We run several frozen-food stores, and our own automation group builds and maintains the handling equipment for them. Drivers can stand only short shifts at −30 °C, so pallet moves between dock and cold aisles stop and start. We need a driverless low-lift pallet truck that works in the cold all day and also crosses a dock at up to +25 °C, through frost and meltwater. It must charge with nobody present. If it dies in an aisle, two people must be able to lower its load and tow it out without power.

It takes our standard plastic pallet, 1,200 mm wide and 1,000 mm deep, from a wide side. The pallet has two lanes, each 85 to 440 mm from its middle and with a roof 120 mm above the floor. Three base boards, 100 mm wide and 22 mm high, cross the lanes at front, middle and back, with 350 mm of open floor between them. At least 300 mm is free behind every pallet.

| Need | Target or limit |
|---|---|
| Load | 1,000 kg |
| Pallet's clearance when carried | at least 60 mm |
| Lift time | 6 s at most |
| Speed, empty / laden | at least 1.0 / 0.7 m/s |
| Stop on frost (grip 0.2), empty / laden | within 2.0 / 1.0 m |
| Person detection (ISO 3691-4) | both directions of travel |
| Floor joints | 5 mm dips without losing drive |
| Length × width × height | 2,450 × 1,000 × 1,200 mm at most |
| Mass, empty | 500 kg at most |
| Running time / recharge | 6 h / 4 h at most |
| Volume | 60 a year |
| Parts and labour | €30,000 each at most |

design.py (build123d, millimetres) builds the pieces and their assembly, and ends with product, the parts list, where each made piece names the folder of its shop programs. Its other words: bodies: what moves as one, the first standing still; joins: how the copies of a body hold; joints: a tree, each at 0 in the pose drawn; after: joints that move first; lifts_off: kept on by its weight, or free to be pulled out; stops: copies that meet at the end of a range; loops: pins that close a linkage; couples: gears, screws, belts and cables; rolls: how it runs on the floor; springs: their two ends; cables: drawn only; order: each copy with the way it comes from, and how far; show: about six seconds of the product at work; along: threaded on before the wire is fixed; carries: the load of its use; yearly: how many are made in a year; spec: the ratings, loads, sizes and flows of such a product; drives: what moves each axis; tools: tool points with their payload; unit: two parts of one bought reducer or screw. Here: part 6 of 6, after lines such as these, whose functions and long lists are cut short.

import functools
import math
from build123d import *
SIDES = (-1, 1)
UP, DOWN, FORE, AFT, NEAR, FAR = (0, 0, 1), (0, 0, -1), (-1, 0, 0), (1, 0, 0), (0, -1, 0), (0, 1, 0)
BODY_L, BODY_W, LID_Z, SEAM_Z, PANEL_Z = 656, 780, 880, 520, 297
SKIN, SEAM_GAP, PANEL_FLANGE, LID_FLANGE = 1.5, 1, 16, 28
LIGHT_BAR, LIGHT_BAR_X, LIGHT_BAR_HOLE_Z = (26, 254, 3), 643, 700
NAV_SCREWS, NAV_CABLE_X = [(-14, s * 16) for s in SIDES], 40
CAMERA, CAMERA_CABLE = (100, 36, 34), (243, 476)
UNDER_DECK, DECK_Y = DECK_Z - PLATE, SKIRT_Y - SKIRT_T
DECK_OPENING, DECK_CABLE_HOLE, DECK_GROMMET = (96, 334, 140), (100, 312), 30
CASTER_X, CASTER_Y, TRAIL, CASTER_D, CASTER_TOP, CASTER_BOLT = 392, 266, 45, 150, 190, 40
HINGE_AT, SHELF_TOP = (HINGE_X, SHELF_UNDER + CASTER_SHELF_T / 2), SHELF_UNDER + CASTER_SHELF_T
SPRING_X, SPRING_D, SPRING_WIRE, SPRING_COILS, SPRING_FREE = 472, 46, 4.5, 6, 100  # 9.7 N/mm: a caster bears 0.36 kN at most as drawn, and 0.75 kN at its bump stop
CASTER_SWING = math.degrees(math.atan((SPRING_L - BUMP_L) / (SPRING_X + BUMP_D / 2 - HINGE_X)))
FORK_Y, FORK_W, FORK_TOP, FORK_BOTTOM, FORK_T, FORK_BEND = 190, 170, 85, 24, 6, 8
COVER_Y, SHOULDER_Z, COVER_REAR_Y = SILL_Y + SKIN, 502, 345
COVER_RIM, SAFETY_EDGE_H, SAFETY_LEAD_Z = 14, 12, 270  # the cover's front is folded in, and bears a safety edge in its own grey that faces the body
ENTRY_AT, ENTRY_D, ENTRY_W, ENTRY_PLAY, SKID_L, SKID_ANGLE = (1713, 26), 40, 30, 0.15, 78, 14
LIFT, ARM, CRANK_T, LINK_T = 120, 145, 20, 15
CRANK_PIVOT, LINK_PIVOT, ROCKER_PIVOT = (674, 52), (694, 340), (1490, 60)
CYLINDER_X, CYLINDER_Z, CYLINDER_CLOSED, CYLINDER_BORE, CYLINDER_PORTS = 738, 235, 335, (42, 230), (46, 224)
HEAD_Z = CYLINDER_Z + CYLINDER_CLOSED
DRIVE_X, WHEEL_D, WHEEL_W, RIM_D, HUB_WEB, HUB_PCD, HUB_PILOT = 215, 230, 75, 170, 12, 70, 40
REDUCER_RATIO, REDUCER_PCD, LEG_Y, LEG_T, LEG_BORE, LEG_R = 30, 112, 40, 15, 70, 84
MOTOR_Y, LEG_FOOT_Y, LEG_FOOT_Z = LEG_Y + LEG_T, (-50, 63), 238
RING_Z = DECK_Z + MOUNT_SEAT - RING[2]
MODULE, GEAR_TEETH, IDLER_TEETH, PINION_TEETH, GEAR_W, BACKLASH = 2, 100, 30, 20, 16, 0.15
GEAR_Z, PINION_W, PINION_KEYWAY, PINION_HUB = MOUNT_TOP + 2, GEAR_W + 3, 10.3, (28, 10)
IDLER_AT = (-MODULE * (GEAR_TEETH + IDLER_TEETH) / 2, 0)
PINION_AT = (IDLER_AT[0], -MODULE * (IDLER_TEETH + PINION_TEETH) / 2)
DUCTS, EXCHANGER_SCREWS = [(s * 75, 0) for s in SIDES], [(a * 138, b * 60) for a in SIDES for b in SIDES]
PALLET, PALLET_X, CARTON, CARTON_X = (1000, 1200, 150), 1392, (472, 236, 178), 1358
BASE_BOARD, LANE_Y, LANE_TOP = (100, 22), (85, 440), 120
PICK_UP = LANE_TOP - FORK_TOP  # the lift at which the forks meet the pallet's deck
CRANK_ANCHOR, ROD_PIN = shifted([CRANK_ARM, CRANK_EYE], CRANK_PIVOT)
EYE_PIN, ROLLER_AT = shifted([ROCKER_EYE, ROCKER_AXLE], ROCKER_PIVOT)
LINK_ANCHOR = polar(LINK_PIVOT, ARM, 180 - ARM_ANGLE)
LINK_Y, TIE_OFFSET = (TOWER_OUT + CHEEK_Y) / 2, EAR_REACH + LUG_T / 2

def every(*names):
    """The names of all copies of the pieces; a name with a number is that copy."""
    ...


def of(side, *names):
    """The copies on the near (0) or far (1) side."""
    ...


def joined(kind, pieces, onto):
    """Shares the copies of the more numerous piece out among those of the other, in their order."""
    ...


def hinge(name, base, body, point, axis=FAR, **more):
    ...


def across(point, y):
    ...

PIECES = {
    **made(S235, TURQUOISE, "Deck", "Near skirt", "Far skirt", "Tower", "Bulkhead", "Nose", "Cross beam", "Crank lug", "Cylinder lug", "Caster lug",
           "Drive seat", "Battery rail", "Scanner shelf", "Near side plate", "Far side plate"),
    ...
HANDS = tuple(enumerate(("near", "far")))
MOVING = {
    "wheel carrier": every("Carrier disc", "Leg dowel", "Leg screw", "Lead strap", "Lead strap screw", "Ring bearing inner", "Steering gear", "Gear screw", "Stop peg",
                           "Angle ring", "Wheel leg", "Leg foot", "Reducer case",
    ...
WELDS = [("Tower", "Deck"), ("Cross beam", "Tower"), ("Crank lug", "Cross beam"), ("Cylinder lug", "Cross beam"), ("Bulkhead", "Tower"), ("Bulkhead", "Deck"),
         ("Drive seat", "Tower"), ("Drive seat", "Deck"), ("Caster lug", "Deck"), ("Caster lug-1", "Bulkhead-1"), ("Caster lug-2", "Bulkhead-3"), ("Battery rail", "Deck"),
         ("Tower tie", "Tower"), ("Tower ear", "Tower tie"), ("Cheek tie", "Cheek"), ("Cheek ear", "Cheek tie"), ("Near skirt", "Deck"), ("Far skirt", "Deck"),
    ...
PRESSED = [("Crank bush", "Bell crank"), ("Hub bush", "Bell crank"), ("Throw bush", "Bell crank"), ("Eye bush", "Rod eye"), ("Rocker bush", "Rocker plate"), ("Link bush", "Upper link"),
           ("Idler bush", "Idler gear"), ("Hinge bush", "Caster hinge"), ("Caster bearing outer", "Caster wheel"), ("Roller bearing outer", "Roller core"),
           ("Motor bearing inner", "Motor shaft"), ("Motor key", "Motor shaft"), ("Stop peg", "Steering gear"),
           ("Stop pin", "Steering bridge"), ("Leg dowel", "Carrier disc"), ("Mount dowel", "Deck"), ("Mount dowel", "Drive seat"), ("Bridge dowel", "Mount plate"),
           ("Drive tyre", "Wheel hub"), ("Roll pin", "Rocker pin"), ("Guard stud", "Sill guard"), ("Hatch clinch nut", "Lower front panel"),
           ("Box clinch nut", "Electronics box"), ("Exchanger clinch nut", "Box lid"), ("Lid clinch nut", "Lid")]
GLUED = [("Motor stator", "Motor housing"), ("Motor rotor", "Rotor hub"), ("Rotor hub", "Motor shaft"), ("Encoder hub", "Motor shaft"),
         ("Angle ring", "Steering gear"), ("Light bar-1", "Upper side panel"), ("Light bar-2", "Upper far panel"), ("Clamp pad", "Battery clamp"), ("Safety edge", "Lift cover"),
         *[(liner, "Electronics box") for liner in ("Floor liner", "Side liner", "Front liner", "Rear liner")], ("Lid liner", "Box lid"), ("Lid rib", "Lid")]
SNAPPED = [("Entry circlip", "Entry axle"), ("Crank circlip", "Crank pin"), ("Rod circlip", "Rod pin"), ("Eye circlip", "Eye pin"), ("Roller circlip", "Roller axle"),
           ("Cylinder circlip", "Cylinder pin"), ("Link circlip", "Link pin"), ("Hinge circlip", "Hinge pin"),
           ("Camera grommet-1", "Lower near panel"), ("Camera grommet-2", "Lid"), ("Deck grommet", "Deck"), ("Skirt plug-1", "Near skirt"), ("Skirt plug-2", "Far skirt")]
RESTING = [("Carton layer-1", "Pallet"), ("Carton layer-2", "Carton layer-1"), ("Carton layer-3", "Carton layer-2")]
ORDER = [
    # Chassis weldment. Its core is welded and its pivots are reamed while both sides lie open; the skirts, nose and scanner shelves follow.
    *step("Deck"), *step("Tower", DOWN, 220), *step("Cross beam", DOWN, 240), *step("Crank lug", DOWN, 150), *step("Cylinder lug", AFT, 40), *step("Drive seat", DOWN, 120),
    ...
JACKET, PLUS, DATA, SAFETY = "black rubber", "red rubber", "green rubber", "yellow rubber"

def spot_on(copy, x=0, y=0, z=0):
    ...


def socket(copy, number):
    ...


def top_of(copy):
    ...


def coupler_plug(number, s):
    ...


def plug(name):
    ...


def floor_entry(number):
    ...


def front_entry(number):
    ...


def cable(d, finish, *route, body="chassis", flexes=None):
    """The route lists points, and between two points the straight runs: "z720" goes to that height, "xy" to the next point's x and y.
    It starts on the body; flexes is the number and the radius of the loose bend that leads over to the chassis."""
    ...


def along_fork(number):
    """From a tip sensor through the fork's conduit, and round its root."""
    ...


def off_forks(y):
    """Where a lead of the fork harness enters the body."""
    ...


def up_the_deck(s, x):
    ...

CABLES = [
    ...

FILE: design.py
    cable(4, SAFETY, *along_fork(2), "z", off_forks(80), "x640 z500 xy", floor_entry(23), "z700 xy", socket("Safety controller-1", 26), body="forks", flexes=(6, 110)),
    cable(4, SAFETY, spot_on("Pallet switch-1", z=-56), "x775 y z", off_forks(60), "x640 z490 xy", floor_entry(14),
          "z670 x230 y-120 z710 xy", socket("Safety controller-1", 24), body="forks", flexes=(3, 110)),
    cable(5, DATA, spot_on("Pallet camera-1", z=-40), "x785 y z", off_forks(50), "x630 z490 xy", floor_entry(24),
          "z665 xy", socket("Network switch-1", 1), body="forks", flexes=(3, 110)),
    # Stop circuit
    cable(5, JACKET, spot_on("Scanner-1", 43, 0, 42), "z150 xy", coupler_plug(1, -1)),
    cable(5, JACKET, spot_on("Scanner-2", 43, 0, 42), "z150 xy", coupler_plug(2, -1)),
    cable(6, JACKET, coupler_plug(1, 1), "z140", (DECK_CABLE_HOLE[0] + 6, -DECK_CABLE_HOLE[1], 200), up_the_deck(-1, 6), "z320 y-365 z520", (60, -170, 520), "yz", front_entry(1),
          "x150 z710 xy", socket("Safety controller-1", 17)),
    cable(6, JACKET, coupler_plug(2, 1), "z140", (DECK_CABLE_HOLE[0] + 6, DECK_CABLE_HOLE[1], 200), up_the_deck(1, 6), "z320 x60 yz", front_entry(3),
          "x150 z710 xy", socket("Safety controller-1", 19)),
    cable(5, SAFETY, spot_on("Stop button contacts-1", z=-47), "x70 yz", front_entry(17), "x y", socket("Safety controller-1", 1)),
    cable(5, SAFETY, spot_on("Stop button contacts-2", z=-47), "x70 yz", front_entry(19), "x170 z670 y-110 z705 xy", socket("Safety controller-1", 3)),
    cable(5, SAFETY, spot_on("Stop button contacts-3", z=-47), "y-50 x80 yz", front_entry(20), "x150 z670 y-60 z715 xy", socket("Safety controller-1", 5)),
    cable(4, SAFETY, spot_on("Safety edge-1", -SAFETY_EDGE_H / 3, COVER_Y - COVER_RIM, SAFETY_LEAD_Z), "y300 x790 y z", off_forks(90),
          "x640 z520 xy", floor_entry(13), "z700 xy", socket("Safety controller-1", 23), body="forks", flexes=(4, 110)),
    cable(4, SAFETY, spot_on("Start button-1", z=-30), "z830 y-30 x70 yz", front_entry(18), "x140 z740 xy", socket("Safety controller-1", 2)),
    cable(4, SAFETY, top_of("Contactor-1"), "z500 y x", floor_entry(11), "z705 xy", socket("Safety controller-1", 9)),
    cable(4, SAFETY, top_of("Contactor-2"), "z510 y x", floor_entry(3), "z705 xy", socket("Safety controller-1", 8)),
    cable(4, SAFETY, socket("Precharge relay-1", 1), "z660 y-110 z700 xy", socket("Safety controller-1", 18)),
    cable(5, SAFETY, socket("Motion monitor-1", 4), "z660 y-110 z705 xy", socket("Safety controller-1", 16)),
    cable(4, SAFETY, socket("Safety controller-1", 10), "z700 y-200 z735 x340 z705 y140 z675 xy", socket("Servo drive-1", 10)),
    cable(4, SAFETY, socket("Safety controller-1", 12), "z705 y-200 x390 y x", socket("Servo drive-2", 3)),
    cable(4, JACKET, spot_on("Warning sounder-1", z=-40), "x560 z790 x60 yz", front_entry(21), "x140 z740 xy", socket("Safety controller-1", 4)),
    # 24 V and data
    cable(8, JACKET, socket("Converter-1", 1), "z680 xy", socket("Branch fuses-1", 7)),
    cable(6, JACKET, socket("Branch fuses-1", 5), "z700 xy", plug("supply")),
    cable(5, JACKET, socket("Branch fuses-1", 3), "z705 xy", socket("Safety controller-1", 20)),
    cable(5, JACKET, socket("Branch fuses-1", 4), "z725 y-150 z690 xy", socket("Computer-1", 1)),
    cable(5, JACKET, socket("Branch fuses-1", 2), "z735 xy", socket("Network switch-1", 8)),
    cable(5, JACKET, socket("Branch fuses-1", 8), "z715 y160 x220 z680 xy", socket("Servo drive-1", 8)),
    cable(5, JACKET, socket("Branch fuses-1", 1), "z700 xy", socket("Servo drive-2", 9)),
    cable(5, DATA, socket("Computer-1", 2), "z705 xy", socket("Safety controller-1", 6)),
    cable(5, DATA, socket("Computer-1", 9), "z690 xy", plug("control")),
    cable(5, DATA, socket("Computer-1", 10), "z720 y260 z680 xy", socket("Servo drive-1", 9)),
    cable(5, DATA, socket("Computer-1", 11), "z695 xy", socket("Servo drive-2", 4)),
    cable(5, DATA, socket("Computer-1", 12), "z690 xy", socket("Network switch-1", 4)),
    cable(5, JACKET, spot_on("Side camera-1", -CAMERA[0] / 2, -8, 20), (CAMERA_CABLE[0], -413, CAMERA_CABLE[1]), spot_on("Camera grommet-1", z=-5),
          "y-350 z510", (80, -160, 510), "yz", front_entry(9), "x145 z735 xy", socket("Network switch-1", 2)),
    cable(5, DATA, spot_on("Service socket-1", z=-30), "y-340 z480 y-240 z520 xy", floor_entry(15), "z690 xy", socket("Computer-1", 3)),
    cable(5, DATA, spot_on("Navigation camera-1", 6, 0, 18), "x", spot_on("Hood-1", NAV_CABLE_X, 0, -SKIN), "z830 x80 yz", front_entry(12),
          "x150 y30 z735 xy", socket("Network switch-1", 5)),
    cable(5, JACKET, spot_on("Antenna-1", z=-12), "z850 x80 yz", front_entry(22), "x150 y80 x290 z670 xy", socket("Network switch-1", 7)),
    # Heat exchanger, heater and lamps
    cable(4, JACKET, spot_on("Heat exchanger-1", *DUCTS[0], 10), "z730 xy", socket("Branch fuses-1", 6)),
    cable(6, JACKET, top_of("Fan heater-1"), "z710 xy", plug("heater")),
    cable(4, JACKET, spot_on("Beacon base-1"), "z860 y-30 x60 yz", front_entry(4), "x150 y20 x y", plug("beacon")),
    cable(4, JACKET, spot_on("Blue spot lamp-1", z=-38), "x70 yz", front_entry(5), "x140 z700 x170 z660 xy", plug("spot")),
    cable(4, JACKET, spot_on("Lamp housing-1", 22, 12, -25), "y", up_the_deck(-1, -6), "z315 y-360 z510", (50, -170, 510), "yz", front_entry(6), "x180 z700 xy", plug("near lamp")),
    cable(4, JACKET, spot_on("Lamp housing-2", 22, -12, -25), "y", up_the_deck(1, -6), "z310 x50 yz", front_entry(16), "x250 y40 z660 xy", plug("far lamp")),
    cable(4, JACKET, (LIGHT_BAR_X - 8, -BODY_W / 2, LIGHT_BAR_HOLE_Z), "y-330 x80 yz", front_entry(14), "x180 y x", plug("near bar")),
    cable(4, JACKET, (LIGHT_BAR_X - 8, BODY_W / 2, LIGHT_BAR_HOLE_Z), "y330 x80 yz", front_entry(24), "x140 z740 xy", plug("far bar")),
]

product = {
    "name": "Freezer-rated low-lift pallet robot",
    "yearly": 60,
    "pieces": PIECES,
    "bodies": {"chassis": every("Deck"), **MOVING},
    "joins": [join for kind, pairs in (("weld", WELDS), ("press", PRESSED), ("glue", GLUED), ("snap", SNAPPED), ("rests", RESTING)) for a, b in pairs for join in joined(kind, a, b)],

    "joints": [
        hinge("steering", "chassis", "wheel carrier", (DRIVE_X, 0, RING_Z), UP, range=[-90, 90]),
        hinge("idler", "chassis", "idler", (DRIVE_X + IDLER_AT[0], IDLER_AT[1], GEAR_Z), UP),
        hinge("pinion", "chassis", "pinion", (DRIVE_X + PINION_AT[0], PINION_AT[1], GEAR_Z), UP),
        hinge("drive wheel", "wheel carrier", "drive wheel", (DRIVE_X, 0, WHEEL_D / 2)),
        hinge("drive rotor", "wheel carrier", "drive rotor", (DRIVE_X, MOTOR_Y, WHEEL_D / 2)),
        hinge("cylinder foot", "chassis", "barrel", (CYLINDER_X, 0, CYLINDER_Z)),
        {"name": "lift", "type": "slide", "on": "barrel", "moves": "ram", "at": [CYLINDER_X, 0, HEAD_Z], "axis": list(UP), "range": [0, LIFT]},
        hinge("cylinder head", "ram", "forks", (CYLINDER_X, 0, HEAD_Z)),
        hinge("cranks", "forks", "cranks", across(CRANK_PIVOT, 0)),
        # The pallet stays on the floor until the forks meet its deck; then its weight keeps it on them.
        {"name": "pallet", "type": "slide", "on": "forks", "moves": "load", "at": [PALLET_X, 0, LANE_TOP], "axis": list(UP), "range": [-PICK_UP, 0],
         "lifts_off": True, "after": {"lift": PICK_UP}},
        *[joint for (_, hand), s in zip(HANDS, SIDES) for joint in (
            hinge(f"{hand} link", "forks", f"{hand} link", across(LINK_PIVOT, s * LINK_Y)),
            hinge(f"{hand} rod", "cranks", f"{hand} rod", across(ROD_PIN, s * FORK_Y)),
            hinge(f"{hand} rocker", "forks", f"{hand} rocker", across(ROCKER_PIVOT, s * FORK_Y)),
            hinge(f"{hand} roller", f"{hand} rocker", f"{hand} roller", across(ROLLER_AT, s * FORK_Y)),
            hinge(f"{hand} entry roller", "forks", f"{hand} entry roller", across(ENTRY_AT, s * FORK_Y)),
            hinge(f"{hand} caster shelf", "chassis", f"{hand} caster shelf", across(HINGE_AT, s * CASTER_Y), NEAR, range=[0, CASTER_SWING]),
            hinge(f"{hand} caster", f"{hand} caster shelf", f"{hand} caster", (CASTER_X, s * CASTER_Y, CASTER_TOP - 14), UP),
            hinge(f"{hand} caster wheel", f"{hand} caster", f"{hand} caster wheel", (CASTER_X - TRAIL, s * CASTER_Y, CASTER_D / 2)))],
    ],
    "loops": [
        {"between": ["cranks", "chassis"], "at": across(CRANK_ANCHOR, 0), "axis": list(FAR)},
        *[loop for (_, hand), s in zip(HANDS, SIDES) for loop in (
            {"between": [f"{hand} link", "chassis"], "at": across(LINK_ANCHOR, s * LINK_Y), "axis": list(FAR)},
            {"between": [f"{hand} rod", f"{hand} rocker"], "at": across(EYE_PIN, s * FORK_Y), "axis": list(FAR)})],
    ],
    "couples": [
        {"follows": "idler", "drive": "steering", "ratio": -GEAR_TEETH / IDLER_TEETH, "between": ["Idler gear-1", "Steering gear-1"]},
        {"follows": "pinion", "drive": "idler", "ratio": -IDLER_TEETH / PINION_TEETH, "between": ["Steering pinion-1", "Idler gear-1"]},
        {"follows": "drive rotor", "drive": "drive wheel", "ratio": REDUCER_RATIO, "between": ["Reducer input-1", "Reducer output-1"], "unit": True},
    ],
    "stops": [*[{"joint": f"{hand} caster shelf", "at": end, "between": of(side, "Caster shelf", stop)}
                for side, hand in HANDS for end, stop in ((0, "Stop washer"), (CASTER_SWING, "Caster post"))],
              *[{"joint": "lift", "at": end, "between": ["Cylinder rod-1", "Cylinder barrel-1"]} for end in (0, LIFT)],
              {"joint": "pallet", "at": -PICK_UP, "between": ["Pallet-1", "Fork-1"]}],
    "springs": [{"copy": f"Caster spring-{side + 1}", "from": [f"{hand} caster shelf", [SPRING_X, s * CASTER_Y, SHELF_TOP]], "to": ["chassis", [SPRING_X, s * CASTER_Y, UNDER_DECK]]}
                for (side, hand), s in zip(HANDS, SIDES)],
    "rolls": {"along": list(AFT), "driven_by": "drive wheel",
              "wheels": [["drive wheel", "Drive tyre-1"], *[[f"{hand} caster wheel", f"Caster tread-{side + 1}"] for side, hand in HANDS],
                         *[[f"{hand} roller", f"Roller tread-{side + 1}"] for side, hand in HANDS]]},
    "drives": [
        {"joint": "drive wheel", "by": ["Motor stator-1", "Motor rotor-1"], "rated": 88, "peak": 260, "speed": 600, "brake": True},
        {"joint": "steering", "by": ["Steering motor-1", "Steering shaft-1"], "rated": 100, "peak": 200, "speed": 60, "brake": False},
        {"joint": "lift", "by": ["Cylinder barrel-1", "Cylinder rod-1"], "rated": 14000, "peak": 16000, "speed": 30, "brake": True},  # the check valve holds it, not a brake
    ],
    "tools": [{"on": "Fork-1", "at": [PALLET_X, 0, FORK_TOP], "payload_kg": 1000}],
    "carries": [{"on": every("Fork"), "newtons": 9810}],
    "cables": CABLES,
    "order": ORDER,
    "show": [{"light": True, "seconds": 0.3}, {"move": {"lift": PICK_UP, "pallet": -PICK_UP}, "seconds": 0.6}, {"move": {"lift": LIFT}, "seconds": 1.4},
             {"move": {"drive wheel": -400}, "seconds": 1.5}, {"move": {"steering": 70}, "seconds": 0.8}, {"move": {"steering": -40}, "seconds": 1},
             {"move": {"steering": 0}, "seconds": 0.5}, {"move": {"lift": PICK_UP}, "seconds": 1}, {"move": {"lift": 0, "pallet": 0}, "seconds": 0.5}],
    "spec": {"grams": 400000, "volts": 48, "watts": 2500, "run_hours": 6, "hot": {"Fan heater-1": 70, "Battery-1": 35}},
}
